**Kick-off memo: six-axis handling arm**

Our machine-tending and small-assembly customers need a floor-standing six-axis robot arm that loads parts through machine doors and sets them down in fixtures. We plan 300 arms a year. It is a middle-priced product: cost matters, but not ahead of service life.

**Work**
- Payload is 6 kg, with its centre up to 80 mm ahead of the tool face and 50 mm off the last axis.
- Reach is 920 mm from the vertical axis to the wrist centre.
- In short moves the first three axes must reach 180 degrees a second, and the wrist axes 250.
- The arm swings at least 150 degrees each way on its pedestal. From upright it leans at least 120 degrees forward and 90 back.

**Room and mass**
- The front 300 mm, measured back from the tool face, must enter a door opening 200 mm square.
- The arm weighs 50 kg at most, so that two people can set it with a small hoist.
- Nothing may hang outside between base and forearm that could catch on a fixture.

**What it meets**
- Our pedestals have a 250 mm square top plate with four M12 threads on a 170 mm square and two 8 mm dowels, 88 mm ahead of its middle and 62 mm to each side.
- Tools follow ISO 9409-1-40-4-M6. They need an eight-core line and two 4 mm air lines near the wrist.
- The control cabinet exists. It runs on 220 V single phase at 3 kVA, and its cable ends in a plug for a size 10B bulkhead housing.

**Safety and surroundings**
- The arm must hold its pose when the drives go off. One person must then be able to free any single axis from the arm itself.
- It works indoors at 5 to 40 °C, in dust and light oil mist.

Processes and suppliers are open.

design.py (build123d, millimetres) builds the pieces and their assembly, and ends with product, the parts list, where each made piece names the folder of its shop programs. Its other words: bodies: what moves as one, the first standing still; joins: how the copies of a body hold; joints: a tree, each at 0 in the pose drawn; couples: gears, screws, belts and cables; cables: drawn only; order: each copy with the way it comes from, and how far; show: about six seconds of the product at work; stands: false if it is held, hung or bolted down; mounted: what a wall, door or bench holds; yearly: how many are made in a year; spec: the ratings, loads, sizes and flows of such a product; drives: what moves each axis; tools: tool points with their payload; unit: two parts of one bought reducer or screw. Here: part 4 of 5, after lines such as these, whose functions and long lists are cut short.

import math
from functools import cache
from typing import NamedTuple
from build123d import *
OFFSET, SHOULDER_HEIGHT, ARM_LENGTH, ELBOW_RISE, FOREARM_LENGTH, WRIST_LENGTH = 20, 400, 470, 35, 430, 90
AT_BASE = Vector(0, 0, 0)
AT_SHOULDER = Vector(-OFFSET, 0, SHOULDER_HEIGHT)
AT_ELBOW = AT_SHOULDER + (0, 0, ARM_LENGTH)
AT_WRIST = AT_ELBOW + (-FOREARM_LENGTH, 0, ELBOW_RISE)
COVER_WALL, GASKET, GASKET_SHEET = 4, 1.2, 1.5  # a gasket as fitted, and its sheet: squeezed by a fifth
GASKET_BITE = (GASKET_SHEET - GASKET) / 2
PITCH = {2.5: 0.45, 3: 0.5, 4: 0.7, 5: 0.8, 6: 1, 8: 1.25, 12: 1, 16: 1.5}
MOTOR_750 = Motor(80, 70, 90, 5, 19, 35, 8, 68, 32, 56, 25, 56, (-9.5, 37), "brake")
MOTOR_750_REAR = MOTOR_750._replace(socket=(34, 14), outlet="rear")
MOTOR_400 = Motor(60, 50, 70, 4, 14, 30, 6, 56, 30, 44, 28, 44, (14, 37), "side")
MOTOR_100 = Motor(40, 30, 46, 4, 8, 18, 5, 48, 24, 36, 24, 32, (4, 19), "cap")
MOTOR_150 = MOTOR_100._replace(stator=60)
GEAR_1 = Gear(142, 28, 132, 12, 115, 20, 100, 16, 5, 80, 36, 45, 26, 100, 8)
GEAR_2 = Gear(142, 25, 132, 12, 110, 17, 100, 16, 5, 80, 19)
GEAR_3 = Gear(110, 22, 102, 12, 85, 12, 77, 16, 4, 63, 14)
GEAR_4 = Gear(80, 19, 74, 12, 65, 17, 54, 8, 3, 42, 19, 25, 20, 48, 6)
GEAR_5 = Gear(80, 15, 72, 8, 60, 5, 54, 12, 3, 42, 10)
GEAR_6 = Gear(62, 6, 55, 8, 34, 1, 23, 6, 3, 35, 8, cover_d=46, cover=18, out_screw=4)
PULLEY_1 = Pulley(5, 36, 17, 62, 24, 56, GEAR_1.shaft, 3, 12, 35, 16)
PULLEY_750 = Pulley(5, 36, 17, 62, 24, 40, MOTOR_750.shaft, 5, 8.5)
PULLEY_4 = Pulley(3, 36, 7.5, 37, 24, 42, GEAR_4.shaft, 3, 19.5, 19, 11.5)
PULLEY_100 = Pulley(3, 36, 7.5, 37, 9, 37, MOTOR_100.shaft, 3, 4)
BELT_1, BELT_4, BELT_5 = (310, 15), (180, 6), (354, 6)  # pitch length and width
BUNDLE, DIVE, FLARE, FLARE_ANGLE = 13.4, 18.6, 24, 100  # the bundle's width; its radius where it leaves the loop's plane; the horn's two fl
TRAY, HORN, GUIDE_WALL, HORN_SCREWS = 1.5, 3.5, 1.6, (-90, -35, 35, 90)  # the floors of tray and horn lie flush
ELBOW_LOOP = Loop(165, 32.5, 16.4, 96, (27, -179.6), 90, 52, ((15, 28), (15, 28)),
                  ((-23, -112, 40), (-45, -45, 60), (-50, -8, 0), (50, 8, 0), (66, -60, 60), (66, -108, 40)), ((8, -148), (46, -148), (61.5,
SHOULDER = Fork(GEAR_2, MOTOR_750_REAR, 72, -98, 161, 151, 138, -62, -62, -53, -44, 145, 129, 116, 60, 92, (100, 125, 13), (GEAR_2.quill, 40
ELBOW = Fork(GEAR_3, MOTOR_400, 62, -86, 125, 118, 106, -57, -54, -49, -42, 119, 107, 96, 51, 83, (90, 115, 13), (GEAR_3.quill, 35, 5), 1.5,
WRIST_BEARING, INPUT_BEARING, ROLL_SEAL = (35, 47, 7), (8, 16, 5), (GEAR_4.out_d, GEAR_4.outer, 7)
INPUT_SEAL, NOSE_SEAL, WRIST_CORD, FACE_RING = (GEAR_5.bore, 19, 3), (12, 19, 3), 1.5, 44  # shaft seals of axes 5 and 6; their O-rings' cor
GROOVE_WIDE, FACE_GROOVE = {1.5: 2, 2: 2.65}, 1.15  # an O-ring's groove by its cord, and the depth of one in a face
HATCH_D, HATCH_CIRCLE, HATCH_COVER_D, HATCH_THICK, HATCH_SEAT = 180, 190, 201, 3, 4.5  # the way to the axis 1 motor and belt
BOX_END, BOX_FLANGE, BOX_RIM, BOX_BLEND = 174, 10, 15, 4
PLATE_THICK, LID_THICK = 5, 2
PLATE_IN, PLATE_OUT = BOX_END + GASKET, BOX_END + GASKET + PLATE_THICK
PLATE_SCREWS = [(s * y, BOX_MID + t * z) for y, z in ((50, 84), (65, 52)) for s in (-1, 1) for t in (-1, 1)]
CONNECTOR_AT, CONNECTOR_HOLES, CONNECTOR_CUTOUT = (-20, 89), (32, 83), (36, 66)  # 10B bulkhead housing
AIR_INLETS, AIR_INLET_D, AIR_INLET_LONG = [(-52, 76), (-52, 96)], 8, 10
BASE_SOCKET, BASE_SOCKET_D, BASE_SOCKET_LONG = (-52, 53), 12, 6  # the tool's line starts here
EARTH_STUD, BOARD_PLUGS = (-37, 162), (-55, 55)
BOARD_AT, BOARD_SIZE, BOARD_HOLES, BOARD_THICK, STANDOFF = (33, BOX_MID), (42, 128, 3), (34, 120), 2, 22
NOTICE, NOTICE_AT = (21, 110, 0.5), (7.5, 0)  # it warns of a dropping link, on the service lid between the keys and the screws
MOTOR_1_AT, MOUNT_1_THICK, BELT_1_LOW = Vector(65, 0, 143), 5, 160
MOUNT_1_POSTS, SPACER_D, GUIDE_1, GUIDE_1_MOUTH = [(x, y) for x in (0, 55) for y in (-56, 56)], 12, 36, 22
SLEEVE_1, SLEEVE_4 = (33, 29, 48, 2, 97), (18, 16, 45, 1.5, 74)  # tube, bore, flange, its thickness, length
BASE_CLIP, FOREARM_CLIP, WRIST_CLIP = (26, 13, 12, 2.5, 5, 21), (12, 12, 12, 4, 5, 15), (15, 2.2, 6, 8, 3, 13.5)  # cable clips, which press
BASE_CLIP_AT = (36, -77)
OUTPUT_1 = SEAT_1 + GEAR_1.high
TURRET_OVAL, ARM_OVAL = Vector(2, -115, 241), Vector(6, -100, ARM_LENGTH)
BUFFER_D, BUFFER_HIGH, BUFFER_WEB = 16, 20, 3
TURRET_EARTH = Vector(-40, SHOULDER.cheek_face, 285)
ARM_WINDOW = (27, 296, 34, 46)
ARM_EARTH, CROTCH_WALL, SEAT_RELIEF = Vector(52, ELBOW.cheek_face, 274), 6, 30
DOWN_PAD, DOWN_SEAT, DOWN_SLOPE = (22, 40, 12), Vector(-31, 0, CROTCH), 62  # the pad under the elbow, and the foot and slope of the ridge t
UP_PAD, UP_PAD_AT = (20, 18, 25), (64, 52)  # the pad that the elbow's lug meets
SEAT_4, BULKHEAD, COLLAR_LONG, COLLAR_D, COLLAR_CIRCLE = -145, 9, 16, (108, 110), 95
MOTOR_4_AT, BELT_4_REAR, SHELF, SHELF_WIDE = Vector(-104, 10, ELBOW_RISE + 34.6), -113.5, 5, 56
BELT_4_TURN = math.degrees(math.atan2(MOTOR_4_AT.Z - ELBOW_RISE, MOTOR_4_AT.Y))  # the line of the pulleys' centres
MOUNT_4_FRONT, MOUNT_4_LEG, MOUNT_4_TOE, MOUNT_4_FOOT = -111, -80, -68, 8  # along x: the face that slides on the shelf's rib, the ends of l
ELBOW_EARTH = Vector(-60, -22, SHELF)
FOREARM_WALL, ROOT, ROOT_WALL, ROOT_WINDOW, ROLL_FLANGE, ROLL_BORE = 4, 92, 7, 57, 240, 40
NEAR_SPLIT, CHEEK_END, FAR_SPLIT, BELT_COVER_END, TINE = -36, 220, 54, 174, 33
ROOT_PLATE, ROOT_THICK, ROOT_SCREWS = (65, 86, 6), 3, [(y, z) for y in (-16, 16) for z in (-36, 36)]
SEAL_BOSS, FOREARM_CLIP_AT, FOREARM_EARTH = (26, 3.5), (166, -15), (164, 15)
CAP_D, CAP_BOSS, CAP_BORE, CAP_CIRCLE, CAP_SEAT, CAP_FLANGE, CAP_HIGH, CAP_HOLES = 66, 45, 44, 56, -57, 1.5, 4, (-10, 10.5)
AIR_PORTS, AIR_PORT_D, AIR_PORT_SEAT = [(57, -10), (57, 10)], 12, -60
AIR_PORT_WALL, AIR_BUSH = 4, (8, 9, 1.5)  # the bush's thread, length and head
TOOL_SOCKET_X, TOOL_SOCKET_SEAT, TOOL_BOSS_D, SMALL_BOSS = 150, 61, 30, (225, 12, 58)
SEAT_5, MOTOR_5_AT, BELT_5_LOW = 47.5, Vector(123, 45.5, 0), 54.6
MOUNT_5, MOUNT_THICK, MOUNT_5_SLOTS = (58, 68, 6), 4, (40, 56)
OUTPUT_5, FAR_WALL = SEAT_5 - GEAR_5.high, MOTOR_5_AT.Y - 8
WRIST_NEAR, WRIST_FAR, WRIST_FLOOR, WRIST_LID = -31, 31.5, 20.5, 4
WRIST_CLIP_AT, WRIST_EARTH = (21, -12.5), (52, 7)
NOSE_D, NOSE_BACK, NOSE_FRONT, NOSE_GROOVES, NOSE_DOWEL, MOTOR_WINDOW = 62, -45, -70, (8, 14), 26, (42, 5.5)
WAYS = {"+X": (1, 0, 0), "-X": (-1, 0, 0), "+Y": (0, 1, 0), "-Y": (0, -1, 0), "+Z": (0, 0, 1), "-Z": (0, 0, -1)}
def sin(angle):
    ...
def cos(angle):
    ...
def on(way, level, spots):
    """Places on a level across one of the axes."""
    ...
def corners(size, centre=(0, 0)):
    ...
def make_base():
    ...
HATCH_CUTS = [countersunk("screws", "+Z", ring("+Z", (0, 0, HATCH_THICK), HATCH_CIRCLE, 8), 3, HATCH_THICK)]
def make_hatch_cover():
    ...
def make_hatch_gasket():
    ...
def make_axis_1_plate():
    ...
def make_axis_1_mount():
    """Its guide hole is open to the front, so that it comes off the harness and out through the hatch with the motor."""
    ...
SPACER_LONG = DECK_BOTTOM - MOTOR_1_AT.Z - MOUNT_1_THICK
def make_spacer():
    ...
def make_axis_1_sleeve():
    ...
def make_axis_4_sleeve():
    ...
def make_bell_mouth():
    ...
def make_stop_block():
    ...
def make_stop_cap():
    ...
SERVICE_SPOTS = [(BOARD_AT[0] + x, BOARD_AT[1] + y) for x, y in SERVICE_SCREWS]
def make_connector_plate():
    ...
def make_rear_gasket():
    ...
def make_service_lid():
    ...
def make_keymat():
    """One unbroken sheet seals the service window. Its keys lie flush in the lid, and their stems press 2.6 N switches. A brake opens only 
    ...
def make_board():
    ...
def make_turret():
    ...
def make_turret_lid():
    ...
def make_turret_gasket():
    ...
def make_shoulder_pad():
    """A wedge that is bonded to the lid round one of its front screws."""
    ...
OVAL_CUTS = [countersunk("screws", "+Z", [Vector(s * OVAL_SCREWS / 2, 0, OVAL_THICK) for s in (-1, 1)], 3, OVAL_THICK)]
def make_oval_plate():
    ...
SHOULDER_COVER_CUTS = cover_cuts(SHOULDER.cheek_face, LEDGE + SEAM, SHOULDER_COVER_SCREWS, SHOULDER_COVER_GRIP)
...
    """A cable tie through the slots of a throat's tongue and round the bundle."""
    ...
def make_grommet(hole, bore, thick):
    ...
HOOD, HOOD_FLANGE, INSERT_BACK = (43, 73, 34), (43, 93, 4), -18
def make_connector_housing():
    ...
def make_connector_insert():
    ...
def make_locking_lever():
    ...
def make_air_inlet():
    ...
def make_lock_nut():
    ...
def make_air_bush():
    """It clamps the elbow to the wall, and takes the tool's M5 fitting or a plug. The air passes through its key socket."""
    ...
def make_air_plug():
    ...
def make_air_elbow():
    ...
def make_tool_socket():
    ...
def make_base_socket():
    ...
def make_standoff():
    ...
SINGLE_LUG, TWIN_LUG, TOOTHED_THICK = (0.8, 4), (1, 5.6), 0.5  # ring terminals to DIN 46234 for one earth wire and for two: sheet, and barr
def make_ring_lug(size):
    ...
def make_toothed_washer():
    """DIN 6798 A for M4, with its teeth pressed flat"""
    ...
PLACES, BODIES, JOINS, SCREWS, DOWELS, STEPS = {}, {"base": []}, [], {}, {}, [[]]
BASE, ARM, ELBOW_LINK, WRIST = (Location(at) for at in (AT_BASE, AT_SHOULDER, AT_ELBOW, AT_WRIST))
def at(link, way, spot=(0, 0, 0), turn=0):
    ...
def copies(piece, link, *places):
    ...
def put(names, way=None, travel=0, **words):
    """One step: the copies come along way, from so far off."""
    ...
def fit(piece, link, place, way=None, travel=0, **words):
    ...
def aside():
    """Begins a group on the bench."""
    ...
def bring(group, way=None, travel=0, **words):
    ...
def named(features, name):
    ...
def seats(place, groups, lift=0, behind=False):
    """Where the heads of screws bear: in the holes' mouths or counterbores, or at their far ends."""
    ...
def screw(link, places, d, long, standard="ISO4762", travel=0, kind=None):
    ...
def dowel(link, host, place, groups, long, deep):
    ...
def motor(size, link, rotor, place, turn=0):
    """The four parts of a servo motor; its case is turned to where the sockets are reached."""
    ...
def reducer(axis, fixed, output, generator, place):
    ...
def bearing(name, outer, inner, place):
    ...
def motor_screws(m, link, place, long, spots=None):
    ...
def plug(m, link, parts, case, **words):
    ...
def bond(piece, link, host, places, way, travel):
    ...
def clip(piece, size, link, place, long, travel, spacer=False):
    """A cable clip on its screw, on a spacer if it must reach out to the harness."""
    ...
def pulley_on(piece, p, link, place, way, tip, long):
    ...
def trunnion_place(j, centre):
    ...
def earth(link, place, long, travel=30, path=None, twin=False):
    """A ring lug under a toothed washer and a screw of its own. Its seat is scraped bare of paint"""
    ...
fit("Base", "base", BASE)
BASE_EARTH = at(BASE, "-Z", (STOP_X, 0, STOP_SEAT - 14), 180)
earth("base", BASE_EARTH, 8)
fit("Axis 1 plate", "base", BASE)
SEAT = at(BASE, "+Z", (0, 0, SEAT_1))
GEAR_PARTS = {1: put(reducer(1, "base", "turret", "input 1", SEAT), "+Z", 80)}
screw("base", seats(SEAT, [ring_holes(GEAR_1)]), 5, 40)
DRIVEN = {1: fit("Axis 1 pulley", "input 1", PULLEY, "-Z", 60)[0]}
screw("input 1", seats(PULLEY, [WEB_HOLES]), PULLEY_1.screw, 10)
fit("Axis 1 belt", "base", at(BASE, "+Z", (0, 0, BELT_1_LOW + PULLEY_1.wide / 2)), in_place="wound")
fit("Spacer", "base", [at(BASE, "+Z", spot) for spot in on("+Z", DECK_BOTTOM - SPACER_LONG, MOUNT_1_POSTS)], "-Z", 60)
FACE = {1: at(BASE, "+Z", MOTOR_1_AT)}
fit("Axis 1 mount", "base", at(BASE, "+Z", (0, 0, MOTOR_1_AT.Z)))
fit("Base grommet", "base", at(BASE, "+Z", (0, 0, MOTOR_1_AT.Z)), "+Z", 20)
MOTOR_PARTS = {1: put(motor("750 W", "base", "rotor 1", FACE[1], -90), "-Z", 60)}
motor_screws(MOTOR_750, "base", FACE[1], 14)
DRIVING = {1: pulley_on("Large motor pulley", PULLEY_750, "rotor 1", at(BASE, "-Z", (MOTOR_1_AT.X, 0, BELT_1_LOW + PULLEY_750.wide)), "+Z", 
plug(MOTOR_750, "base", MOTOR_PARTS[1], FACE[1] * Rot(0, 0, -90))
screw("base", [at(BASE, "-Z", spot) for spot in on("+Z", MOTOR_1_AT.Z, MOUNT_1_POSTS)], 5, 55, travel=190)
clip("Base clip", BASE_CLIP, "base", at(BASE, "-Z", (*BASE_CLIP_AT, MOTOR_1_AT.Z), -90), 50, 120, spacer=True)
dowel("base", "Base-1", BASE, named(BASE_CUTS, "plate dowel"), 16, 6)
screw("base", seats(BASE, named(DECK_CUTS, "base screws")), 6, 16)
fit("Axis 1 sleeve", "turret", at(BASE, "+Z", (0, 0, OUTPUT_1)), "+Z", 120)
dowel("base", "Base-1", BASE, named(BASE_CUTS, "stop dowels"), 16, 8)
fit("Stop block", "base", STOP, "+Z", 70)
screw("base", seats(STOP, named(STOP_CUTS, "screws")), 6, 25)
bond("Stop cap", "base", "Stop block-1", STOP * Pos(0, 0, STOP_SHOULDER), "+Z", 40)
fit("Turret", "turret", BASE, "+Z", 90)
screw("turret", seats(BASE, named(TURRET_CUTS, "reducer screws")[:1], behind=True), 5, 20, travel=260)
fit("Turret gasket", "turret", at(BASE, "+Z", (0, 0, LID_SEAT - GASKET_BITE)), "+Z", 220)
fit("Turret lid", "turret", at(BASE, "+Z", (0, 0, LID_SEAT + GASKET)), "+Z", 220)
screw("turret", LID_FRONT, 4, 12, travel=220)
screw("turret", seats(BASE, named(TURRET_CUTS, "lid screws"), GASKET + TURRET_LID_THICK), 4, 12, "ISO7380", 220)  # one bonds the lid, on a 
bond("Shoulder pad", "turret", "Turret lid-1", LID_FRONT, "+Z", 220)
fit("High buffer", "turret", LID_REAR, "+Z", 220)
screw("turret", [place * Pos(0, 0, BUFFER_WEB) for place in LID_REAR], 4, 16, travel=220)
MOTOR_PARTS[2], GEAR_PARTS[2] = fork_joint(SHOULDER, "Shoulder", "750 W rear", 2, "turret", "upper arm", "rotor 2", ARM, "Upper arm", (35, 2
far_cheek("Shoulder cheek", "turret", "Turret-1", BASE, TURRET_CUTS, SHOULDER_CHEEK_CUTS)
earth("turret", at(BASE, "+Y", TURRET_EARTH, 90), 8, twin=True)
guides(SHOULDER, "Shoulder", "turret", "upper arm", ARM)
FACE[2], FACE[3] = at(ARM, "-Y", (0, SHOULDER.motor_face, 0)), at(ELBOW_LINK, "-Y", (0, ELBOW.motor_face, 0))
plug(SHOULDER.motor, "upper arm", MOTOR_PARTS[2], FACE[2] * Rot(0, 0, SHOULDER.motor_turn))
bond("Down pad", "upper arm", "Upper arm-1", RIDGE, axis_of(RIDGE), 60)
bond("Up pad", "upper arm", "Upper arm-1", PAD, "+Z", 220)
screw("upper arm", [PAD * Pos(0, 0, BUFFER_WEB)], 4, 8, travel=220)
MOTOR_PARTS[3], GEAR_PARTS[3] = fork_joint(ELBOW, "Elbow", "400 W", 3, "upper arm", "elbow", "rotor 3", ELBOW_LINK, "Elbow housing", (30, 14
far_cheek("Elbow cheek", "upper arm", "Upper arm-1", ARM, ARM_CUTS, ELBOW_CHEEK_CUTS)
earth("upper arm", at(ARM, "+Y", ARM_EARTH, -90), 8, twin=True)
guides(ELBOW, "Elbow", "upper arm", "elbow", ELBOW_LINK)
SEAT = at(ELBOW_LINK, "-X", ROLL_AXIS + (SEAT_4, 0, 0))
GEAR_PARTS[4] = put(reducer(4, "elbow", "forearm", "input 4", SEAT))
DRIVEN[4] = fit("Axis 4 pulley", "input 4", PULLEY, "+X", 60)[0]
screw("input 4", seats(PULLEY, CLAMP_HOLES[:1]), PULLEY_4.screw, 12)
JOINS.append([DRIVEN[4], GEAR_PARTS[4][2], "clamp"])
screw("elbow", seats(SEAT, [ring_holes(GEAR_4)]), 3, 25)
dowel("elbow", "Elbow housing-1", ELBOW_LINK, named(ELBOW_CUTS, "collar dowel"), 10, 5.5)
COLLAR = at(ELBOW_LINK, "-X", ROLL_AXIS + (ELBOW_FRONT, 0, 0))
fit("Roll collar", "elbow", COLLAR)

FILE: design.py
JOINS.append([fit("Roll seal", "elbow", COLLAR * Pos(0, 0, COLLAR_LONG - 1) * Rot(180, 0, 0), "-X", 30)[0], "Roll collar-1", "press"])
bring("Roll collar", "-X", 50)
screw("elbow", seats(COLLAR, named(COLLAR_CUTS, "screws")), 4, 16)
fit("Axis 4 sleeve", "forearm", at(WRIST, "-X", (ROLL_FACE, 0, 0)), "-X", 100)
fit("Forearm", "forearm", WRIST, "-X", 40)
screw("forearm", seats(WRIST, named(FOREARM_CUTS, "reducer screws")[:1], behind=True), 3, 16, travel=320)
JOINS.append([fit("Bell mouth", "forearm", at(WRIST, "+X", (ROLL_FACE + SLEEVE_4[4], 0, 0)), path=[[20, 0, 0], [0, 0, 90]])[0], "Axis 4 sleeve-1", "press"])
fit("Axis 4 belt", "elbow", at(ELBOW_LINK, "+X", ROLL_AXIS + (BELT_4_REAR - PULLEY_4.wide / 2, 0, 0), BELT_4_TURN), in_place="wound")
aside()
FACE[4] = at(ELBOW_LINK, "-X", MOTOR_4_AT)
fit("Axis 4 mount", "elbow", ELBOW_LINK)
MOTOR_PARTS[4] = put(motor("150 W", "elbow", "rotor 4", FACE[4], 90), "+X", 60)
motor_screws(MOTOR_150, "elbow", FACE[4], 12)
DRIVING[4] = pulley_on("Small pulley", PULLEY_100, "rotor 4", at(ELBOW_LINK, "+X", (BELT_4_REAR - PULLEY_100.wide, MOTOR_4_AT.Y, MOTOR_4_AT.Z)), "-X", MOTOR_150.shaft / 2 - FLAT, 8)
plug(MOTOR_150, "elbow", MOTOR_PARTS[4], FACE[4] * Rot(0, 0, 90))
bring("Axis 4 motor", path=[[14, 0, 0], [0, 0, 110]])
screw("elbow", seats(ELBOW_LINK, named(ELBOW_CUTS, "motor screws"), MOUNT_4_FOOT), 4, 16, travel=110)  # the mount is pushed to the far side to tension the belt, and these lock it
earth("elbow", at(ELBOW_LINK, "+Z", ELBOW_EARTH, 180), 8, 110, [[0, 0, 25], [0, -6, 0], [0, 0, 85]], twin=True)
plug(ELBOW.motor, "elbow", MOTOR_PARTS[3], FACE[3])
fit("Root plate", "forearm", at(WRIST, "+X", (ROOT - ROOT_THICK, 0, 0)), "-X", 160)
screw("forearm", seats(WRIST, named(FOREARM_CUTS, "root plate screws"), ROOT_THICK), 3, 10, "ISO7380", 160)
bond("Wrist pad", "forearm", "Root plate-1", [at(WRIST, way) for way in ("-Y", "+Y")], "-X", 160)
earth("forearm", at(WRIST, "-Y", (FOREARM_EARTH[0], FAR_WALL, FOREARM_EARTH[1]), 90), 8, 100, twin=True)
clip("Forearm clip", FOREARM_CLIP, "forearm", at(WRIST, "-Y", (FOREARM_CLIP_AT[0], FAR_WALL, FOREARM_CLIP_AT[1]), 90), 55, 100, spacer=True)

# Axis 5: the wave generator is locked to its shaft before the rest of the reducer goes over it
RINGS = put(bearing("Input bearing", "forearm", "input 5", at(WRIST, "+Y", (0, SEAT_5, 0))), "-Y", 130)
JOINS += [[RINGS[0], "Forearm-1", "press"], [RINGS[1], "Input shaft-1", "press"]]
JOINS.append([fit("Input seal", "forearm", at(WRIST, "-Y", (0, SEAL_5, 0)), "-Y", 130)[0], "Forearm-1", "press"])
SEAT = at(WRIST, "-Y", (0, SEAT_5, 0))
fit("Wrist O-ring", "forearm", SEAT * Pos(0, 0, -FACE_GROOVE / 2), "-Y", 130)
GEAR_PARTS[5] = reducer(5, "forearm", "wrist", "input 5", SEAT)
aside()
fit("Input shaft", "input 5", at(WRIST, "+Y"))
put(GEAR_PARTS[5][2:], "-Y", 40)
for group, tip in zip(GENERATOR_CUTS, (GEAR_5.bore / 2 - FLAT, GEAR_5.bore / 2 - 0.01)):
    screw("input 5", [at(SEAT, group.way, Vector(WAYS[group.way]) * (tip + 6) + (0, 0, GENERATOR_SCREWS))], 4, 6, "ISO4026")
bring("Input shaft", "-Y", 140)
put(GEAR_PARTS[5][:2], "-Y", 130)
screw("forearm", seats(WRIST, named(FOREARM_CUTS, "reducer screws")[1:]), 3, 10)
RINGS = put(bearing("Input bearing", "wrist", "input 5", at(WRIST, "-Y", (0, OUTPUT_5, 0))), "-Y", 110)
JOINS.append([RINGS[1], "Input shaft-1", "press"])
aside()
fit("Wrist body", "wrist", WRIST)
fit("Wrist O-ring", "wrist", at(WRIST, "+Y", (0, OUTPUT_5 - FACE_GROOVE / 2, 0)), "+Y", 30)
bring("Wrist body", "-Y", 110)
screw("wrist", seats(WRIST, named(WRIST_CUTS, "reducer screws")), 3, 12, "ISO10642", 100)

# Axis 6: motor and reducer on the nose go in from the front
dowel("wrist", "Wrist body-1", WRIST, named(WRIST_CUTS, "nose dowels"), 8, 4.5)
aside()
NOSE = FACE[6] = at(WRIST, "-X", (NOSE_BACK, 0, 0))
fit("Wrist nose", "wrist", NOSE)
JOINS.append([fit("Nose seal", "wrist", NOSE * Pos(0, 0, SEAL_6), "-X", 40)[0], "Wrist nose-1", "press"])
fit("Nose O-ring", "wrist", NOSE * Pos(0, 0, NOSE_RING), "-X", 40)
MOTOR_PARTS[6] = put(motor("100 W", "wrist", "rotor 6", NOSE, 90), "+X", 50)
motor_screws(MOTOR_100, "wrist", NOSE, 10)
SEAT = NOSE * Pos(0, 0, NOSE_LONG)
GEAR_PARTS[6] = reducer(6, "wrist", "flange", "rotor 6", SEAT)
put(GEAR_PARTS[6][2:], "-X", 50)
screw("rotor 6", [SEAT * Pos(0, 0, SHAFT_6_END + GENERATOR_WEB)], 3, 8)
put(GEAR_PARTS[6][:2], "-X", 50)
bring("Axis 6 drive", "-X", 130)
screw("wrist", seats(SEAT, [ring_holes(GEAR_6)]), 3, 35)
FLANGE = SEAT * Pos(0, 0, GEAR_6.high)
fit("Tool flange", "flange", FLANGE, "-X", 30)
screw("flange", seats(FLANGE, named(FLANGE_CUTS, "reducer screws")), GEAR_6.out_screw, 8)
plug(MOTOR_100, "wrist", MOTOR_PARTS[6], NOSE * Rot(0, 0, 90))
dowel("wrist", "Wrist body-1", WRIST, named(WRIST_CUTS, "lid dowels"), 8, 4.5)
LID = at(WRIST, "-Y", (0, WRIST_NEAR, 0))
aside()
fit("Wrist lid", "wrist", LID)
clip("Wrist clip", WRIST_CLIP, "wrist", at(LID, "-Z", (*WRIST_CLIP_AT, 0), -90), 12, 30)
earth("wrist", at(LID, "-Z", (*WRIST_EARTH, 0), -90), 5)
bring("Wrist lid", "-Y", 50)
screw("wrist", seats(LID, named(WRIST_LID_CUTS, "screws")), 3, 10, "ISO10642")
RINGS = put(bearing("Wrist bearing", "forearm", "wrist", at(WRIST, "-Y", (0, NEAR_SPLIT, 0))), "-Y", 40)
JOINS.append([RINGS[1], "Wrist lid-1", "press"])

# The axis 5 motor, and the forearm's covers
aside()
FACE[5] = at(WRIST, "+Y", MOTOR_5_AT)
fit("Axis 5 mount", "forearm", FACE[5])
MOTOR_PARTS[5] = put(motor("100 W", "forearm", "rotor 5", FACE[5], -90), "-Y", 50)
motor_screws(MOTOR_100, "forearm", FACE[5], 10)
DRIVING[5] = pulley_on("Small pulley", PULLEY_100, "rotor 5", at(WRIST, "-Y", (MOTOR_5_AT.X, BELT_5_LOW + PULLEY_100.wide, 0)), "+Y", MOTOR_100.shaft / 2 - FLAT, 8)
bring("Axis 5 motor", "+Y", 140)
screw("forearm", seats(WRIST, named(FOREARM_CUTS, "motor screws"), MOUNT_THICK), 4, 10)
DRIVEN[5] = pulley_on("Small pulley", PULLEY_100, "input 5", at(WRIST, "+Y", (0, BELT_5_LOW, 0)), "+Y", INPUT_BEARING[0] / 2 - FLAT, 8)
fit("Axis 5 belt", "forearm", at(WRIST, "+Y", (0, BELT_5_LOW + PULLEY_100.wide / 2, 0)), in_place="wound")
plug(MOTOR_100, "forearm", MOTOR_PARTS[5], FACE[5] * Rot(0, 0, -90), path=[[5, 0, 0], [0, -60, 0]])
fit("Tool socket", "forearm", at(WRIST, "+Z", (TOOL_SOCKET_X, 0, TOOL_SOCKET_SEAT)), "+Z", 40)
dowel("forearm", "Forearm-1", WRIST, named(FOREARM_CUTS, "cheek dowels"), 10, 5.5)
aside()
fit("Wrist cheek", "forearm", WRIST)
PORTS = [at(WRIST, "-Y", spot) for spot in on("-Y", AIR_PORT_SEAT, AIR_PORTS)]
fit("Air elbow", "forearm", [place * Pos(0, 0, -AIR_PORT_WALL) for place in PORTS], path=[[0, 2, 0], [62, 0, 0], [0, 50, 0]])
fit("Air bush", "forearm", PORTS, "-Y", 30)
fit("Air plug", "forearm", [place * Pos(0, 0, AIR_BUSH[2]) for place in PORTS], "-Y", 30)
bring("Wrist cheek", "-Y", 60)  # like the far cheeks, it centres itself on its bearing before it is tightened
for group, long in zip(named(WRIST_CHEEK_CUTS, "screws"), (20, 16, 12)):
    screw("forearm", seats(WRIST, [group]), 4, long)
CAP = at(WRIST, "-Y", (0, CAP_SEAT, 0))
fit("Axis 5 cap", "forearm", CAP, "-Y", 30)
screw("forearm", seats(CAP, named(CAP_CUTS, "screws")), 3, 6, "ISO7380")
fit("Belt cover", "forearm", WRIST, "+Y", 40)
screw("forearm", seats(WRIST, named(BELT_COVER_CUTS, "screws")), 3, 12)

# The other covers
fit("Hatch gasket", "base", at(BASE, "-Z", (0, 0, HATCH_SEAT + GASKET_BITE)), "-Z", 30)
HATCH = at(BASE, "-Z", (0, 0, HATCH_SEAT - GASKET))
fit("Hatch cover", "base", HATCH, "-Z", 30)
screw("base", seats(HATCH, HATCH_CUTS), 3, 10, "ISO10642")
fit("Elbow cover", "elbow", ELBOW_LINK, "+Z", 50)
screw("elbow", seats(ELBOW_LINK, named(ELBOW_COVER_CUTS, "screws")), 4, 10)
fit("Arm cover", "upper arm", ARM, "+Y", 50)
screw("upper arm", seats(ARM, named(ARM_COVER_CUTS, "screws")), 4, 12)
fit("Shoulder cover", "turret", BASE, "+Y", 60)
screw("turret", seats(BASE, named(SHOULDER_COVER_CUTS, "screws")), 4, 20)
for piece, link, place in (("Turret oval", "turret", at(BASE, "-Y", TURRET_OVAL)), ("Arm oval", "upper arm", at(ARM, "-Y", ARM_OVAL))):
    fit(piece, link, place, "-Y", 30)
    screw(link, seats(place, OVAL_CUTS), 3, 8, "ISO10642", kind="Black screw")

# The connector plate with the board
fit("Rear gasket", "base", at(BASE, "+X", (BOX_END - GASKET_BITE, 0, 0)), "+X", 30)
aside()
PLATE = at(BASE, "+X", (PLATE_IN, 0, 0))
OUTSIDE = PLATE * Pos(0, 0, PLATE_THICK)
fit("Connector plate", "base", PLATE)
fit("Air inlet", "base", [OUTSIDE * Pos(*spot, 0) for spot in AIR_INLETS], "+X", 40)
fit("Lock nut", "base", [at(PLATE, "-Z", (*spot, 0), 30) for spot in AIR_INLETS], "-X", 30)
fit("Base socket", "base", OUTSIDE * Pos(*BASE_SOCKET, 0), "+X", 40)
POSTS = [at(OUTSIDE, "-Z", (*spot, 0)) for spot in corners(BOARD_HOLES, BOARD_AT)]
JOINS += [[name, "Connector plate-1", "press"] for name in fit("Standoff", "base", POSTS, "+X", 40)]  # self-clinching: the plate flows into a groove under the head
BOARD = OUTSIDE * Pos(*BOARD_AT, -STANDOFF - BOARD_THICK)
fit("Board", "base", BOARD, "-X", 30)
screw("base", [place * Pos(0, 0, STANDOFF + BOARD_THICK) for place in POSTS], 3, 8)
earth("base", at(PLATE, "-Z", (*EARTH_STUD, 0), 180), 6)
HOUSING = OUTSIDE * Pos(*CONNECTOR_AT, 0)
put([*copies("Connector housing", "base", HOUSING), *copies("Connector insert", "base", HOUSING), *copies("Locking lever", "base", HOUSING, HOUSING * Rot(0, 0, 180))], "+X", 50)
screw("base", [HOUSING * Pos(*spot, HOOD_FLANGE[2]) for spot in corners(CONNECTOR_HOLES)], 4, 10, travel=60)
bring("Connector plate", "+X", 60)
screw("base", [OUTSIDE * Pos(*spot, 0) for spot in PLATE_SCREWS], 4, 14)
fit("Keymat", "base", OUTSIDE * Pos(*BOARD_AT, -GASKET_BITE), "+X", 70)
fit("Service lid", "base", OUTSIDE * Pos(*BOARD_AT, GASKET), "+X", 70)
screw("base", [OUTSIDE * Pos(*spot, GASKET + LID_THICK) for spot in SERVICE_SPOTS], 3, 8, "ISO7380", 70)
bond("Notice", "base", "Service lid-1", OUTSIDE * Pos(*BOARD_AT, GASKET + LID_THICK) * Pos(*NOTICE_AT, 0), "+X", 70)


# ================================================================ harness
def way_points(link, origin, *rows):
    """Corners of a cable's way: x, y, z and the bend's radius."""
    return [(link, origin + Vector(row[:3]), row[3] if len(row) > 3 else 0) for row in rows]


def strand(trunk, shift):
    """The corners of one line that starts so far from the middle of the bundle, and keeps its place in it."""
    out = []
    for k, (link, spot, radius) in enumerate(trunk):
        if not 0 < k < len(trunk) - 1:
            out.append((link, spot + shift, 0))
            continue
        a, b = (spot - trunk[k - 1][1]).normalized(), (trunk[k + 1][1] - spot).normalized()
        inward, angle = (b - a * a.dot(b)).normalized(), a.get_angle(b)
        out.append((link, spot + shift - a * shift.dot(inward) * math.tan(math.radians(angle / 2)), radius - shift.dot(inward)))
        shift = shift.rotate(Axis((0, 0, 0), a.cross(b)), angle)
    return out


def cable(d, finish, way):
    """A cable through corners, each rounded by its radius."""
    through = [(way[0][0], way[0][1], way[1][1] - way[0][1])]
    for (_, before, _), (link, spot, radius), (_, after, _) in zip(way, way[1:], way[2:]):
        a, b = (spot - before).normalized(), (after - spot).normalized()
        half = a.get_angle(b) / 2
        reach = radius * math.tan(math.radians(half))
        middle = [(link, spot + (b - a).normalized() * radius * (1 / cos(half) - 1), a + b)] * (half > 25)
        through += [(link, spot - a * reach, a), *middle, (link, spot + b * reach, b)] if half > 1 else [(link, spot, a)]
    through.append((way[-1][0], way[-1][1], way[-1][1] - way[-2][1]))
    through = [p for p, q in zip(through, [*through[1:], None]) if not q or (p[1] - q[1]).length > 0.5]
    return {"d": d, "finish": finish, "through": [[link, [round(v, 2) for v in spot], [round(v, 3) for v in way.normalized()]] for link, spot, way in through]}


def plug_end(m, axis, turn, link, k):
    """The place where a cable enters a motor's plug."""
    outlet = {"cap": (0, -ANGLE_PLUG[1] / 2, PLUG_CABLE), "rear": (0, -BENT_PLUG[2], BENT_PLUG[1])}.get(m.outlet, (0, 0, ROUND_PLUG[1]))
    return [(link, (FACE[axis] * Rot(0, 0, turn) * plug_places(m)[k] * Pos(outlet)).position, 0)]


INSERT_X, SOCKET_Y = PLATE_OUT + INSERT_BACK, CONNECTOR_AT[0]
BASE_RUN = (BASE_CLIP_AT[1] + clip_centre(BASE_CLIP)[0], MOTOR_1_AT.Z - SPACER_LONG - clip_centre(BASE_CLIP)[1])
FOREARM_RUN = FAR_WALL - SPACER_LONG - clip_centre(FOREARM_CLIP)[1]
THIN, THICK, BOND, ROW, COLUMN, BEND = 4, 5.5, 2.4, 4.1, 4.7, 3.1  # diameters, the bundle's pitches, and the least bend of a line at rest, in diameters
POWER, SIGNAL, AIR, EARTH = "#e07818 rubber", "#2f8f46 rubber", "#3d7fe0 plastic", "green and yellow rubber"
SLIM = 2.8  # motor 6's leads have a wrap of PTFE tape for a jacket, since the wrist has room for a bend of 13 only
TUNNEL_RUN, WRIST_RUN = -50, WRIST_NEAR + clip_centre(WRIST_CLIP)[1]
WRIST_BEND, WRIST_PITCH = 15, 3  # the middle line's bend in the loop of axis 5 at mid-travel, and the lines' pitch there
# The lines are torsion-rated robot cable (fine-stranded ETFE cores, served shields, for 200 degrees each way on 300 mm, and a bend of 4.5 diameters)
# and polyurethane tube, loose in a greased braid, so that they slide past each other.
# They are held on both sides of each joint: by the base clip, the ties of trays and horns, the forearm clip and the wrist clip.
# Between a tray's tie and its horn's the bundle bends to a radius of 30 or more, and is never taut; only the last 25 degrees of axis 2, leaning back, take it to 26.
# Each line's place in the bundle, in columns across it and rows above its middle. Motor 2's leads and the first earth wires make a fifth row
SLOTS = {"power 2": (0, 2.7), "encoder 2": (-1.03, 2.5), "earth 2": (0.95, 2.4), "power 3": (0, 0.66), "encoder 3": (1, 1.5), "earth": (0, 1.66), "power 4": (-1, -1.5), "encoder 4": (-1, -0.5),
         "power 5": (1, -1.5), "encoder 5": (0, -1.5), "power 6": (-1, 1.5), "encoder 6": (-1, 0.5), "air 1": (1, -0.5), "air 2": (0, -0.5), "tool": (1, 0.5)}
FIFTH_ROW = 2.8  # it moves the bundle's middle so far
# Through axis 4 they lie round one tube, 12.8 across in all: radius, and angle from +y
ROLL_SLOTS = {"air 2": (0, 0), "tool": (4.4, 8), "power 6": (4.4, 57), "encoder 6": (4.4, 123), "encoder 5": (4.4, 172), "power 5": (4.4, 227), "earth": (4.8, 270), "air 1": (4.4, 313)}
ARM_RUN, HUB_RUN, ROLL_START = (ARM_WINDOW[0], 30), {SHOULDER: 34, ELBOW: 17}, (-74, 0, ELBOW_RISE)


def base_run(line):
    """From the connector through the base clip to the foot of the axis 1 sleeve."""
    (across, up), z = SLOTS[line], BASE_RUN[1]
    trunk = way_points("base", AT_BASE, (INSERT_X, SOCKET_Y, z), (148, SOCKET_Y, z, 27), (112, *BASE_RUN, 34), (0, *BASE_RUN, 28), (0, 0, z, 26), (0, 0, OUTPUT_1))
    return strand(trunk, Vector(0, FIFTH_ROW - up * ROW, across * COLUMN))[:-1]

def fork_run(j, line):
    """A line's corners at a forked joint: up to the tray's throat, in the loop, and from the horn's throat on."""
    loop, (across, up), y = j.loop, SLOTS[line], j.cheek_face + TRAY + ELBOW_LOOP.deep / 2
    (x, z), way = loop.window, (cos(loop.lean), sin(loop.lean))
    if j is SHOULDER:
        fixed, moving, centre = "turret", "upper arm", AT_SHOULDER
        before, bow = [(x, 0, z, 22), (x, 0, z - 50)], [(74.5, y, -124, 36), (74.5, y, -33, 34), (-21 * way[0], y, -21 * way[1], 34)]
        onward = [(*ARM_RUN, 150, 60), (*ARM_RUN, 200)]
    else:
        fixed, moving, centre = "upper arm", "elbow", AT_ELBOW
        before, bow = [(*ARM_RUN, z, 24), (*ARM_RUN, z - 50)], [(x, y, -148, 40), (47, y, -108, 60), (-48 * way[0], y, -48 * way[1], 36)]
        onward = [ROLL_START]
    throat, (px, pz) = (loop.throat[0], y, loop.throat[1]), (loop.out * v for v in way)
    shift = Vector(-sin(loop.heading) * across * COLUMN, up * ROW, cos(loop.heading) * across * COLUMN)
    back = strand(way_points(fixed, centre, throat, (x, y, z, DIVE), *before), shift)
    ahead = strand([*way_points(fixed, centre, throat, *bow), *way_points(moving, centre, (px, y, pz, DIVE), (px, HUB_RUN[j], pz, 22), *onward)], shift)
    return back[-2:0:-1], ahead[1:4], ahead[4:-1]


def roll_run(line):
    """Through the bell mouth and the axis 4 sleeve to the forearm clip."""
    radius, angle = ROLL_SLOTS[line]
    trunk = [*way_points("elbow", AT_ELBOW, ROLL_START), *way_points("forearm", AT_WRIST, (212, 0, 0, 34), (184, FOREARM_RUN, 0, 34), (148, FOREARM_RUN, 0))]
    (link, spot, _), *rest = strand(trunk, Vector(0, radius * cos(angle), radius * sin(angle)))
    return [(link, spot, 30), *rest]


def to_elbow(line):
    return [*base_run(line), *(corner for j in (SHOULDER, ELBOW) for stretch in fork_run(j, line) for corner in stretch)]


def to_forearm(line):
    return [*to_elbow(line), *roll_run(line)]


def lead(d, finish, way, tail):
    """A line that leaves the bundle at the last corner of its way."""
    link, spot, radius = way[-1]
    return cable(d, finish, [*way[:-1], (link, spot, radius or BEND * d), *tail])


def bends(link, origin, d, *rows):
    return way_points(link, origin, *[(*row, BEND * d) for row in rows])


def shoulder_lead(d, finish, line, k):
    """It passes the horn's tie on top of the bundle, and turns back into its plug behind a flare."""
    horn, (across, up) = trunnion_place(SHOULDER, ARM) * Pos(0, 0, SHOULDER.end), SLOTS[line]
    side, turn_at = SHOULDER.motor.socket[0], SHOULDER.motor.socket[1] + BENT_PLUG[2] + 18
    rows = (turn_at, -across * COLUMN, HORN + ELBOW_LOOP.deep / 2 + up * ROW), (turn_at, side * (2 * k - 1), BENT_PLUG[1])
    before, loop, _ = fork_run(SHOULDER, line)
    turn_back = [("upper arm", (horn * Pos(row)).position, BEND * d - 0.05) for row in rows]
    return cable(d, finish, [*base_run(line), *before, *loop, *turn_back, *plug_end(SHOULDER.motor, 2, SHOULDER.motor_turn, "upper arm", k)])


def wrist_loop(way, lane, z):
    """On from the forearm clip: over motor 5, through the cheek's tunnel, half a turn round axis 5, and through the wrist lid to the wrist clip. It swings and twists as the wrist turns."""
    (link, spot, _), out = way[-1], lane * WRIST_PITCH
    back, top, left, low, bend = 134 - 2 * out, 33 + out, -16 - out, -3 - out, WRIST_BEND + out
    loop = way_points("forearm", AT_WRIST, *[(x, TUNNEL_RUN, high, bend) for x, high in ((back, top), (left, top), (left, low))])
    return [*way[:-1], (link, spot, min(bend, WRIST_BEND)), *loop, *way_points("wrist", AT_WRIST, (10, WRIST_RUN, z, WRIST_BEND))]


def earth_wires():
    """Green and yellow, from the connector's earth contact to a stud on every link but the flange."""
    y, z = EARTH_STUD
    out = [cable(3, EARTH, way_points("base", AT_BASE, (INSERT_X, SOCKET_Y - 13, 114), (150, SOCKET_Y - 13, 114, 9), (150, y, 133, 9), (PLATE_IN - 2, y, 133, 9), (PLATE_IN - 2, y, z - 15)))]
    x, y, z = BASE_EARTH.position
    out.append(cable(3, EARTH, way_points("base", AT_BASE, (INSERT_X, SOCKET_Y - 7, 119), (x, SOCKET_Y - 7, 119, 9), (x, SOCKET_Y - 7, z - 2, 9), (x, y - 15, z - 2))))
    x, y, z = TURRET_EARTH + (15, 1.7, 0)
    (cup, window), loop, _ = fork_run(SHOULDER, "earth 2")
    out.append(cable(3, EARTH, [*base_run("earth 2"), cup, *bends("turret", AT_BASE, 3, (window[1].X, y, window[1].Z), (x + 4, y, z - 2), (x, y, z))]))
    turret = bends("turret", AT_BASE, BOND, (x, y, z), (x + 7, y, z), (window[1].X + 4, window[1].Y, window[1].Z + 1))
    (_, rest, hub), ((arm_bend, window), arm_loop, elbow_hub) = fork_run(SHOULDER, "earth"), fork_run(ELBOW, "earth")
    x, y, z = ARM_EARTH + (-15, 1.7, 0)
    arm = bends("upper arm", AT_SHOULDER, BOND, (x, y, z), (x - 10, y, z))
    out.append(cable(BOND, EARTH, [*turret, loop[0], *rest[1:], *hub, arm_bend, *bends("upper arm", AT_SHOULDER, BOND, (x - 10, y - 11, z + 9)), *arm[::-1]]))
    over = way_points("upper arm", AT_SHOULDER, (x - 10, window[1].Y, z + 24, 20))
    x, y, z = ELBOW_EARTH + (0, 15, 2)
    elbow = bends("elbow", AT_ELBOW, BOND, (x, y, z), (x, y + 16, z))
    link, spot, _ = elbow_hub[-1]
    out.append(cable(BOND, EARTH, [*arm, *over, *arm_loop, elbow_hub[0], (link, spot + (0, 12, 0), BEND * BOND), *elbow[::-1]]))
    x, y, z = FOREARM_EARTH[0] + 15, FAR_WALL - 2, FOREARM_EARTH[1]
    forearm = bends("forearm", AT_WRIST, BOND, (x, y, z), (x + 12, y, z))
    (link, spot, _), past_sleeve = roll_run("earth")[:2]
    out.append(cable(BOND, EARTH, [*elbow, (link, spot, 12), past_sleeve, *forearm[::-1]]))
    in_clip = bends("forearm", AT_WRIST, BOND, (x + 4, FOREARM_RUN, 4.8), (149, FOREARM_RUN, 4.8))
    x, y, z = WRIST_EARTH[0] - 15, WRIST_NEAR + 2, WRIST_EARTH[1]
    wrist = bends("wrist", AT_WRIST, BOND, (x - 9, WRIST_RUN, z), (x - 4, y, z), (x, y, z))
    return [*out, cable(BOND, EARTH, [*wrist_loop([*forearm, *in_clip], -1, z), *wrist])]


def cables():
    out, forearm, bend = [], "forearm", BEND * THIN
    for k, (kind, d, finish) in enumerate((("power", THICK, POWER), ("encoder", THIN, SIGNAL))):
        side, end = 2 * k - 1, plug_end(MOTOR_750, 1, -90, "base", k)
        x, y, _ = end[0][1]
        out.append(cable(d, finish, [*way_points("base", AT_BASE, (INSERT_X, SOCKET_Y + 7 * side, 64), (141, SOCKET_Y + 7 * side, 64, 17), (141, SOCKET_Y + 7 * side, 20, 17), (x, y, 20, 17)), *end]))
        out.append(shoulder_lead(d, finish, f"{kind} 2", k))
        end = plug_end(MOTOR_400, 3, 0, "elbow", k)
        (x, y, z), (riser_x, riser_y, low, top) = end[0][1] - AT_ELBOW, ((-50, -26, 11, 18), (-43, -33, 2, 24))[k]
        out.append(lead(d, finish, to_elbow(f"{kind} 3"), [*bends("elbow", AT_ELBOW, d, (riser_x, riser_y, low), (riser_x, riser_y, z + top), (x, y, z + top)), *end]))
        end, (*way, (link, spot, _)) = plug_end(MOTOR_150, 4, 90, "elbow", k), to_elbow(f"{kind} 4")
        (_, y, z), x = end[0][1] - AT_ELBOW, -27 - 5 * k
        out.append(lead(THIN, finish, [*way, (link, spot + (0, 11, 0), bend)], [*bends("elbow", AT_ELBOW, THIN, (x, 26, 40), (x, y, 40), (x, y, z)), *end]))
        end, way = plug_end(MOTOR_100, 5, -90, forearm, k), to_forearm(f"{kind} 5")
        (x, _, z), (_, y, level) = end[0][1] - AT_WRIST, way[-1][1] - AT_WRIST
        out.append(lead(THIN, finish, way[:-1], [*bends(forearm, AT_WRIST, THIN, (FOREARM_CLIP_AT[0] - FOREARM_CLIP[2] / 2, y, level), (x, y, z)), *end]))
        end = plug_end(MOTOR_100, 6, 90, "wrist", k)
        out.append(cable(SLIM, finish, [*wrist_loop(to_forearm(f"{kind} 6"), k, (end[0][1] - AT_WRIST).Z), *end]))
        inlet, port = AIR_INLETS[k], AIR_PORTS[k]
        head = way_points("base", AT_BASE, (PLATE_OUT - AIR_INLET_LONG, *inlet), (146, *inlet, 20))
        tail = way_points(forearm, AT_WRIST, (137, -22, 21.5 * side, bend), (112, -48, 21.5 * side, 20), (86, -49, port[1], 20), (port[0] + 11, -49, port[1]))
        out.append(lead(THIN, AIR, [*head, *to_forearm(f"air {k + 1}")[2:]], tail))
        board = BOARD.position + (-9, 0, BOARD_PLUGS[k])
        out.append(cable(THIN, "black rubber", way_points("base", AT_BASE, (INSERT_X, SOCKET_Y + 6 * side, 110), (126 + 5 * side, SOCKET_Y + 6 * side, 110, 13),
                                                          (126 + 5 * side, board.Y, board.Z, 13), tuple(board))))
    tail = way_points(forearm, AT_WRIST, (148, FOREARM_RUN + COLUMN, 20, 20), (TOOL_SOCKET_X, 0, 41, 20), (TOOL_SOCKET_X, 0, TOOL_SOCKET_SEAT - 13))
    head = way_points("base", AT_BASE, (PLATE_OUT - BASE_SOCKET_LONG, *BASE_SOCKET), (150, *BASE_SOCKET, 20))
    return [*out, lead(THIN, "#8a8d90 rubber", [*head, *to_forearm("tool")[2:]], tail), *earth_wires()]


def placed(piece, shape):
    return [place * shape for place in PLACES[piece]]


if __name__ == "__main__":
    oval = make_oval_plate()
    assembly = Compound(children=[
        *placed("Base", make_base()),  # Base
        *placed("Hatch cover", make_hatch_cover()),  # Hatch cover
        *placed("Hatch gasket", make_hatch_gasket()),  # Hatch gasket
        *placed("Axis 1 plate", make_axis_1_plate()),  # Axis 1 plate
        *placed("Axis 1 mount", make_axis_1_mount()),  # Axis 1 mount
        *placed("Spacer", make_spacer()),  # Spacer
        *placed("Axis 1 sleeve", make_axis_1_sleeve()),  # Axis 1 sleeve
        *placed("Stop block", make_stop_block()),  # Stop block
        *placed("Stop cap", make_stop_cap()),  # Stop cap
        *placed("Connector plate", make_connector_plate()),  # Connector plate
        *placed("Rear gasket", make_rear_gasket()),  # Rear gasket
        *placed("Service lid", make_service_lid()),  # Service lid
        *placed("Keymat", make_keymat()),  # Keymat
        *placed("Board", make_board()),  # Board
        *placed("Turret", make_turret()),  # Turret
        *placed("Turret lid", make_turret_lid()),  # Turret lid
        *placed("Turret gasket", make_turret_gasket()),  # Turret gasket
        *placed("Shoulder pad", make_shoulder_pad()),  # Shoulder pad
        *placed("Shoulder cheek", make_shoulder_cheek()),  # Shoulder cheek
        *placed("Shoulder cover", make_shoulder_cover()),  # Shoulder cover
        *placed("Shoulder tray", make_shoulder_tray()),  # Shoulder tray
        *placed("Shoulder horn", make_shoulder_horn()),  # Shoulder horn
        *placed("Elbow tray", make_elbow_tray()),  # Elbow tray
        *placed("Elbow horn", make_elbow_horn()),  # Elbow horn
        *placed("Upper arm", make_upper_arm()),  # Upper arm
        *placed("Shoulder adapter", make_shoulder_adapter()),  # Shoulder adapter
        *placed("Shoulder trunnion", make_shoulder_trunnion()),  # Shoulder trunnion
        *placed("Elbow cheek", make_elbow_cheek()),  # Elbow cheek
        *placed("Arm cover", make_arm_cover()),  # Arm cover
        *placed("Elbow housing", make_elbow_housing()),  # Elbow housing
        *placed("Elbow cover", make_elbow_cover()),  # Elbow cover
        *placed("Elbow adapter", make_elbow_adapter()),  # Elbow adapter
        *placed("Elbow trunnion", make_elbow_trunnion()),  # Elbow trunnion
        *placed("Axis 4 mount", make_axis_4_mount()),  # Axis 4 mount
        *placed("Bell mouth", make_bell_mouth()),  # Bell mouth
        *placed("Axis 4 sleeve", make_axis_4_sleeve()),  # Axis 4 sleeve
        *placed("Roll collar", make_roll_collar()),  # Roll collar
        *placed("Forearm", make_forearm()),  # Forearm
        *placed("Root plate", make_root_plate()),  # Root plate
        *placed("Wrist pad", make_wrist_pad()),  # Wrist pad
        *placed("Wrist cheek", make_wrist_cheek()),  # Wrist cheek
        *placed("Belt cover", make_belt_cover()),  # Belt cover
        *placed("Axis 5 cap", make_axis_5_cap()),  # Axis 5 cap
        *placed("Axis 5 mount", make_axis_5_mount()),  # Axis 5 mount
        *placed("Input shaft", make_input_shaft()),  # Input shaft
        *placed("Wrist body", make_wrist_body()),  # Wrist body
        *placed("Wrist lid", make_wrist_lid()),  # Wrist lid
        *placed("Wrist nose", make_wrist_nose()),  # Wrist nose
        *placed("Tool flange", make_tool_flange()),  # Tool flange
        *placed("Turret oval", oval),  # Turret oval
        *placed("Arm oval", oval),  # Arm oval
        *placed("Stator 750 W", make_stator(MOTOR_750)),  # Stator 750 W
        *placed("Rotor 750 W", make_rotor(MOTOR_750)),  # Rotor 750 W
        *placed("Brake 750 W", make_brake(MOTOR_750)),  # Brake 750 W
        *placed("Encoder 750 W", make_encoder(MOTOR_750)),  # Encoder 750 W
        *placed("Stator 750 W rear", make_stator(MOTOR_750_REAR)),  # Stator 750 W rear
        *placed("Rotor 750 W rear", make_rotor(MOTOR_750_REAR)),  # Rotor 750 W rear
        *placed("Brake 750 W rear", make_brake(MOTOR_750_REAR)),  # Brake 750 W rear
        *placed("Encoder 750 W rear", make_encoder(MOTOR_750_REAR)),  # Encoder 750 W rear
        *placed("Stator 400 W", make_stator(MOTOR_400)),  # Stator 400 W
        *placed("Rotor 400 W", make_rotor(MOTOR_400)),  # Rotor 400 W
        *placed("Brake 400 W", make_brake(MOTOR_400)),  # Brake 400 W
        *placed("Encoder 400 W", make_encoder(MOTOR_400)),  # Encoder 400 W
        *placed("Stator 150 W", make_stator(MOTOR_150)),  # Stator 150 W
        *placed("Rotor 150 W", make_rotor(MOTOR_150)),  # Rotor 150 W
        *placed("Brake 150 W", make_brake(MOTOR_150)),  # Brake 150 W
        *placed("Encoder 150 W", make_encoder(MOTOR_150)),  # Encoder 150 W
        *placed("Stator 100 W", make_stator(MOTOR_100)),  # Stator 100 W
        *placed("Rotor 100 W", make_rotor(MOTOR_100)),  # Rotor 100 W
        *placed("Brake 100 W", make_brake(MOTOR_100)),  # Brake 100 W
        *placed("Encoder 100 W", make_encoder(MOTOR_100)),  # Encoder 100 W
        *placed("Reducer case axis 1", make_flexspline(GEAR_1)),  # Reducer case axis 1
        *placed("Reducer output axis 1", make_circular_spline(GEAR_1)),  # Reducer output axis 1
        *placed("Wave generator axis 1", make_wave_generator(GEAR_1)),  # Wave generator axis 1
        *placed("Reducer case axis 2", make_flexspline(GEAR_2)),  # Reducer case axis 2
        *placed("Reducer output axis 2", make_circular_spline(GEAR_2)),  # Reducer output axis 2
        *placed("Wave generator axis 2", make_wave_generator(GEAR_2)),  # Wave generator axis 2
        *placed("Reducer case axis 3", make_flexspline(GEAR_3)),  # Reducer case axis 3
        *placed("Reducer output axis 3", make_circular_spline(GEAR_3)),  # Reducer output axis 3
        *placed("Wave generator axis 3", make_wave_generator(GEAR_3)),  # Wave generator axis 3
        *placed("Reducer case axis 4", make_flexspline(GEAR_4)),  # Reducer case axis 4
        *placed("Reducer output axis 4", make_circular_spline(GEAR_4)),  # Reducer output axis 4
        *placed("Wave generator axis 4", make_wave_generator(GEAR_4)),  # Wave generator axis 4
        *placed("Reducer case axis 5", make_flexspline(GEAR_5)),  # Reducer case axis 5
        *placed("Reducer output axis 5", make_circular_spline(GEAR_5)),  # Reducer output axis 5
        *placed("Wave generator axis 5", make_wave_generator(GEAR_5)),  # Wave generator axis 5
        *placed("Reducer case axis 6", make_cup_housing()),  # Reducer case axis 6
        *placed("Reducer output axis 6", make_cup_output()),  # Reducer output axis 6
        *placed("Wave generator axis 6", make_cup_generator()),  # Wave generator axis 6
        *placed("Shoulder bearing inner ring", make_inner_ring(SHOULDER.bearing)),  # Shoulder bearing inner ring
        *placed("Shoulder bearing outer ring", make_outer_ring(SHOULDER.bearing)),  # Shoulder bearing outer ring
        *placed("Elbow bearing inner ring", make_inner_ring(ELBOW.bearing)),  # Elbow bearing inner ring
        *placed("Elbow bearing outer ring", make_outer_ring(ELBOW.bearing)),  # Elbow bearing outer ring
        *placed("Wrist bearing inner ring", make_inner_ring(WRIST_BEARING)),  # Wrist bearing inner ring
        *placed("Wrist bearing outer ring", make_outer_ring(WRIST_BEARING)),  # Wrist bearing outer ring
        *placed("Input bearing inner ring", make_inner_ring(INPUT_BEARING)),  # Input bearing inner ring
        *placed("Input bearing outer ring", make_outer_ring(INPUT_BEARING)),  # Input bearing outer ring
        *placed("Axis 1 pulley", make_axis_1_pulley()),  # Axis 1 pulley
        *placed("Large motor pulley", make_motor_pulley(PULLEY_750)),  # Large motor pulley
        *placed("Axis 4 pulley", make_axis_4_pulley()),  # Axis 4 pulley
        *placed("Small pulley", make_motor_pulley(PULLEY_100)),  # Small pulley
        *placed("Axis 1 belt", make_belt(PULLEY_1, BELT_1, MOTOR_1_AT.X)),  # Axis 1 belt
        *placed("Axis 4 belt", make_belt(PULLEY_4, BELT_4, math.hypot(MOTOR_4_AT.Y, MOTOR_4_AT.Z - ELBOW_RISE))),  # Axis 4 belt
        *placed("Axis 5 belt", make_belt(PULLEY_100, BELT_5, MOTOR_5_AT.X)),  # Axis 5 belt
        *placed("Shoulder O-ring", make_o_ring(GEAR_2.out_d, SHOULDER.cord)),  # Shoulder O-ring
        *placed("Elbow O-ring", make_o_ring(GEAR_3.out_d, ELBOW.cord)),  # Elbow O-ring
        *placed("Wrist O-ring", make_o_ring(FACE_RING, WRIST_CORD)),  # Wrist O-ring
        *placed("Nose O-ring", make_o_ring(GEAR_6.cover_d, WRIST_CORD)),  # Nose O-ring
        *placed("Shoulder shaft seal", make_lip_seal(SHOULDER.seal)),  # Shoulder shaft seal
        *placed("Elbow shaft seal", make_lip_seal(ELBOW.seal)),  # Elbow shaft seal
        *placed("Roll seal", make_lip_seal(ROLL_SEAL)),  # Roll seal
        *placed("Input seal", make_lip_seal(INPUT_SEAL)),  # Input seal
        *placed("Nose seal", make_lip_seal(NOSE_SEAL)),  # Nose seal

        *placed("High buffer", make_buffer(BUFFER_HIGH)),  # High buffer
        *placed("Down pad", make_pad(DOWN_PAD)),  # Down pad
        *placed("Up pad", make_pad(UP_PAD, screwed=True)),  # Up pad
        *placed("Base grommet", make_grommet(GUIDE_1, 27, MOUNT_1_THICK)),  # Base grommet
        *placed("Base clip", make_clip(BASE_CLIP)),  # Base clip
        *placed("Forearm clip", make_clip(FOREARM_CLIP)),  # Forearm clip
        *placed("Wrist clip", make_clip(WRIST_CLIP)),  # Wrist clip
        *placed("Shoulder cable tie", make_tie(SHOULDER)),  # Shoulder cable tie
        *placed("Elbow cable tie", make_tie(ELBOW)),  # Elbow cable tie
        *placed("Round plug", make_plug(MOTOR_750, 0)),  # Round plug
        *placed("Round encoder plug", make_plug(MOTOR_750, 1)),  # Round encoder plug
        *placed("Bent plug", make_plug(MOTOR_750_REAR, 0)),  # Bent plug
        *placed("Bent encoder plug", make_plug(MOTOR_750_REAR, 1)),  # Bent encoder plug
        *placed("Angle plug", make_plug(MOTOR_100, 0)),  # Angle plug
        *placed("Angle encoder plug", make_plug(MOTOR_100, 1)),  # Angle encoder plug
        *placed("Connector housing", make_connector_housing()),  # Connector housing
        *placed("Connector insert", make_connector_insert()),  # Connector insert
        *placed("Locking lever", make_locking_lever()),  # Locking lever
        *placed("Tool socket", make_tool_socket()),  # Tool socket
        *placed("Base socket", make_base_socket()),  # Base socket
        *placed("Air inlet", make_air_inlet()),  # Air inlet
        *placed("Lock nut", make_lock_nut()),  # Lock nut
        *placed("Air elbow", make_air_elbow()),  # Air elbow
        *placed("Air bush", make_air_bush()),  # Air bush
        *placed("Air plug", make_air_plug()),  # Air plug
        *placed("Earth lug", make_ring_lug(SINGLE_LUG)),  # Earth lug
        *placed("Twin earth lug", make_ring_lug(TWIN_LUG)),  # Twin earth lug
        *placed("Toothed washer", make_toothed_washer()),  # Toothed washer
        *placed("Standoff", make_standoff()),  # Standoff
        *placed("Notice", make_pad(NOTICE)),  # Notice
        *placed("Black screw M3x8", make_screw("ISO10642", 3, 8)),  # Black screw M3x8
        *placed("Button screw M3x6", make_screw("ISO7380", 3, 6)),  # Button screw M3x6
        *placed("Button screw M3x8", make_screw("ISO7380", 3, 8)),  # Button screw M3x8
        *placed("Button screw M3x10", make_screw("ISO7380", 3, 10)),  # Button screw M3x10
        *placed("Button screw M4x12", make_screw("ISO7380", 4, 12)),  # Button screw M4x12
        *placed("Cap screw M3x8", make_screw("ISO4762", 3, 8)),  # Cap screw M3x8
        *placed("Cap screw M3x10", make_screw("ISO4762", 3, 10)),  # Cap screw M3x10
        *placed("Cap screw M3x12", make_screw("ISO4762", 3, 12)),  # Cap screw M3x12
        *placed("Cap screw M3x16", make_screw("ISO4762", 3, 16)),  # Cap screw M3x16
        *placed("Cap screw M3x25", make_screw("ISO4762", 3, 25)),  # Cap screw M3x25
        *placed("Cap screw M3x35", make_screw("ISO4762", 3, 35)),  # Cap screw M3x35
        *placed("Cap screw M4x5", make_screw("ISO4762", 4, 5)),  # Cap screw M4x5
        *placed("Cap screw M4x6", make_screw("ISO4762", 4, 6)),  # Cap screw M4x6
        *placed("Cap screw M4x8", make_screw("ISO4762", 4, 8)),  # Cap screw M4x8
        *placed("Cap screw M4x10", make_screw("ISO4762", 4, 10)),  # Cap screw M4x10
        *placed("Cap screw M4x12", make_screw("ISO4762", 4, 12)),  # Cap screw M4x12
        *placed("Cap screw M4x14", make_screw("ISO4762", 4, 14)),  # Cap screw M4x14
        *placed("Cap screw M4x16", make_screw("ISO4762", 4, 16)),  # Cap screw M4x16
        *placed("Cap screw M4x20", make_screw("ISO4762", 4, 20)),  # Cap screw M4x20
        *placed("Cap screw M4x30", make_screw("ISO4762", 4, 30)),  # Cap screw M4x30
        *placed("Cap screw M5x14", make_screw("ISO4762", 5, 14)),  # Cap screw M5x14
        *placed("Cap screw M5x16", make_screw("ISO4762", 5, 16)),  # Cap screw M5x16
        *placed("Cap screw M5x20", make_screw("ISO4762", 5, 20)),  # Cap screw M5x20
        *placed("Cap screw M5x35", make_screw("ISO4762", 5, 35)),  # Cap screw M5x35
        *placed("Cap screw M5x40", make_screw("ISO4762", 5, 40)),  # Cap screw M5x40
        *placed("Cap screw M5x50", make_screw("ISO4762", 5, 50)),  # Cap screw M5x50
        *placed("Cap screw M5x55", make_screw("ISO4762", 5, 55)),  # Cap screw M5x55
        *placed("Cap screw M6x16", make_screw("ISO4762", 6, 16)),  # Cap screw M6x16
        *placed("Cap screw M6x20", make_screw("ISO4762", 6, 20)),  # Cap screw M6x20
        *placed("Cap screw M6x25", make_screw("ISO4762", 6, 25)),  # Cap screw M6x25
        *placed("Countersunk screw M3x10", make_screw("ISO10642", 3, 10)),  # Countersunk screw M3x10
        *placed("Countersunk screw M3x12", make_screw("ISO10642", 3, 12)),  # Countersunk screw M3x12
        *placed("Set screw M3x8", make_screw("ISO4026", 3, 8)),  # Set screw M3x8
        *placed("Set screw M4x6", make_screw("ISO4026", 4, 6)),  # Set screw M4x6
        *placed("Set screw M5x8", make_screw("ISO4026", 5, 8)),  # Set screw M5x8
        *placed("Dowel 3x8", make_dowel(3, 8)),  # Dowel 3x8
        *placed("Dowel 4x10", make_dowel(4, 10)),  # Dowel 4x10
        *placed("Dowel 5x16", make_dowel(5, 16)),  # Dowel 5x16
        *placed("Dowel 6x16", make_dowel(6, 16)),  # Dowel 6x16
    ])


# ================================================================ product
def made(folder, material, finish):
    return {"folder": folder, "material": material, "finish": finish}


def bought(name, material, finish, grams, **words):
    return {"bought": name, "material": material, "finish": finish, "grams": grams, **words}


def thread(male, d, start, end, pitch=None):
    return {"male": male, "d": d, "pitch": pitch or PITCH[d], "from": [round(v, 3) for v in start], "to": [round(v, 3) for v in end]}


def threads(group):
    return [thread(False, group.d, spot, spot - Vector(WAYS[group.way]) * group.depth) for spot in group.spots] if group.kind == "tap" else []


def servo(size, m, rating, grams):
    name = f"AC servo motor {size.removesuffix(' rear')} 200 V 3000 rpm {rating}, with 24 V brake and 17-bit absolute encoder" + ", sockets at the rear end" * (m.outlet == "rear")
    looks = (("Stator", "steel", "#26282b paint"), ("Rotor", "steel", "steel"), ("Brake", "steel", "#55585c paint"), ("Encoder", "PBT-GF30", "#a3231d plastic"))
    parts = {f"{part} {size}": bought(name, material, finish, weight) for (part, material, finish), weight in zip(looks, grams)}
    if m.small:
        parts[f"Rotor {size}"]["threads"] = threads(shaft_tap(m))
    return parts


def strain_wave(axis, g, kind, grams):
    name, dark = f"strain wave reducer, {kind}, with crossed roller bearing", "blackened steel"
    taps = {"threads": [hole for group in (GENERATOR_CUTS if g is GEAR_5 else [SHAFT_1_HOLES]) for hole in threads(group)]} if g in (GEAR_1, GEAR_5) else {}
    return {f"Reducer case axis {axis}": bought(name, "steel", dark, grams[0], threads=threads(ring_holes(g))),
            f"Reducer output axis {axis}": bought(name, "steel", dark if g is GEAR_6 else "steel", grams[1], threads=threads(output_holes(g))),
            f"Wave generator axis {axis}": bought(name, "steel", "steel", grams[2], **taps)}


def htd_pulley(p, fixing, grams, taps=()):
    name = f"timing pulley HTD {p.teeth}-{p.pitch}M, hobbed, one flange, bore {p.bore} H7 with {fixing}"
    return bought(name, "aluminium 7075-T6", "anodised aluminium", grams, **({"threads": threads(taps)} if taps else {}))


def ball_bearing(label, number, size, grams, clearance=""):
    return {f"{label} {part} ring": bought(f"sealed ball bearing {number}-2RS{clearance}, {size[0]} x {size[1]} x {size[2]}", "bearing steel 100Cr6", "steel", round(grams * share, 1))
            for part, share in (("inner", 0.4), ("outer", 0.6))}


def hinge(name, parent, child, spot, axis, span=None):
    return {"name": name, "type": "hinge", "on": parent, "moves": child, "at": [round(v, 3) for v in spot], "axis": list(WAYS[axis]), **({"range": span} if span else {})}


CAST, BAR, SHEET, STEEL_SHEET = "aluminium A356", "aluminium 6061-T6", "aluminium 5052-H32", "steel DC01"
WHITE, GREY, TURQUOISE = "#e9e8e6 paint", "#d2d1ce paint", "#55e3dc paint"
PAD_RUBBER, PAD_LOOK = "rubber NBR", "#e4e1d8 rubber"  # 90 Shore A
CONNECTOR = "rectangular connector, size 10B bulkhead housing with gasket, two levers and three modules: 8 poles 400 V 16 A, 12 poles 250 V 10 A, 36 poles 32 V 4 A"
RATIOS = {1: 101, 2: 120, 3: 100, 4: 81, 5: 81, 6: -50}  # with the motor on the flexspline's link, a unit gives one more than its name
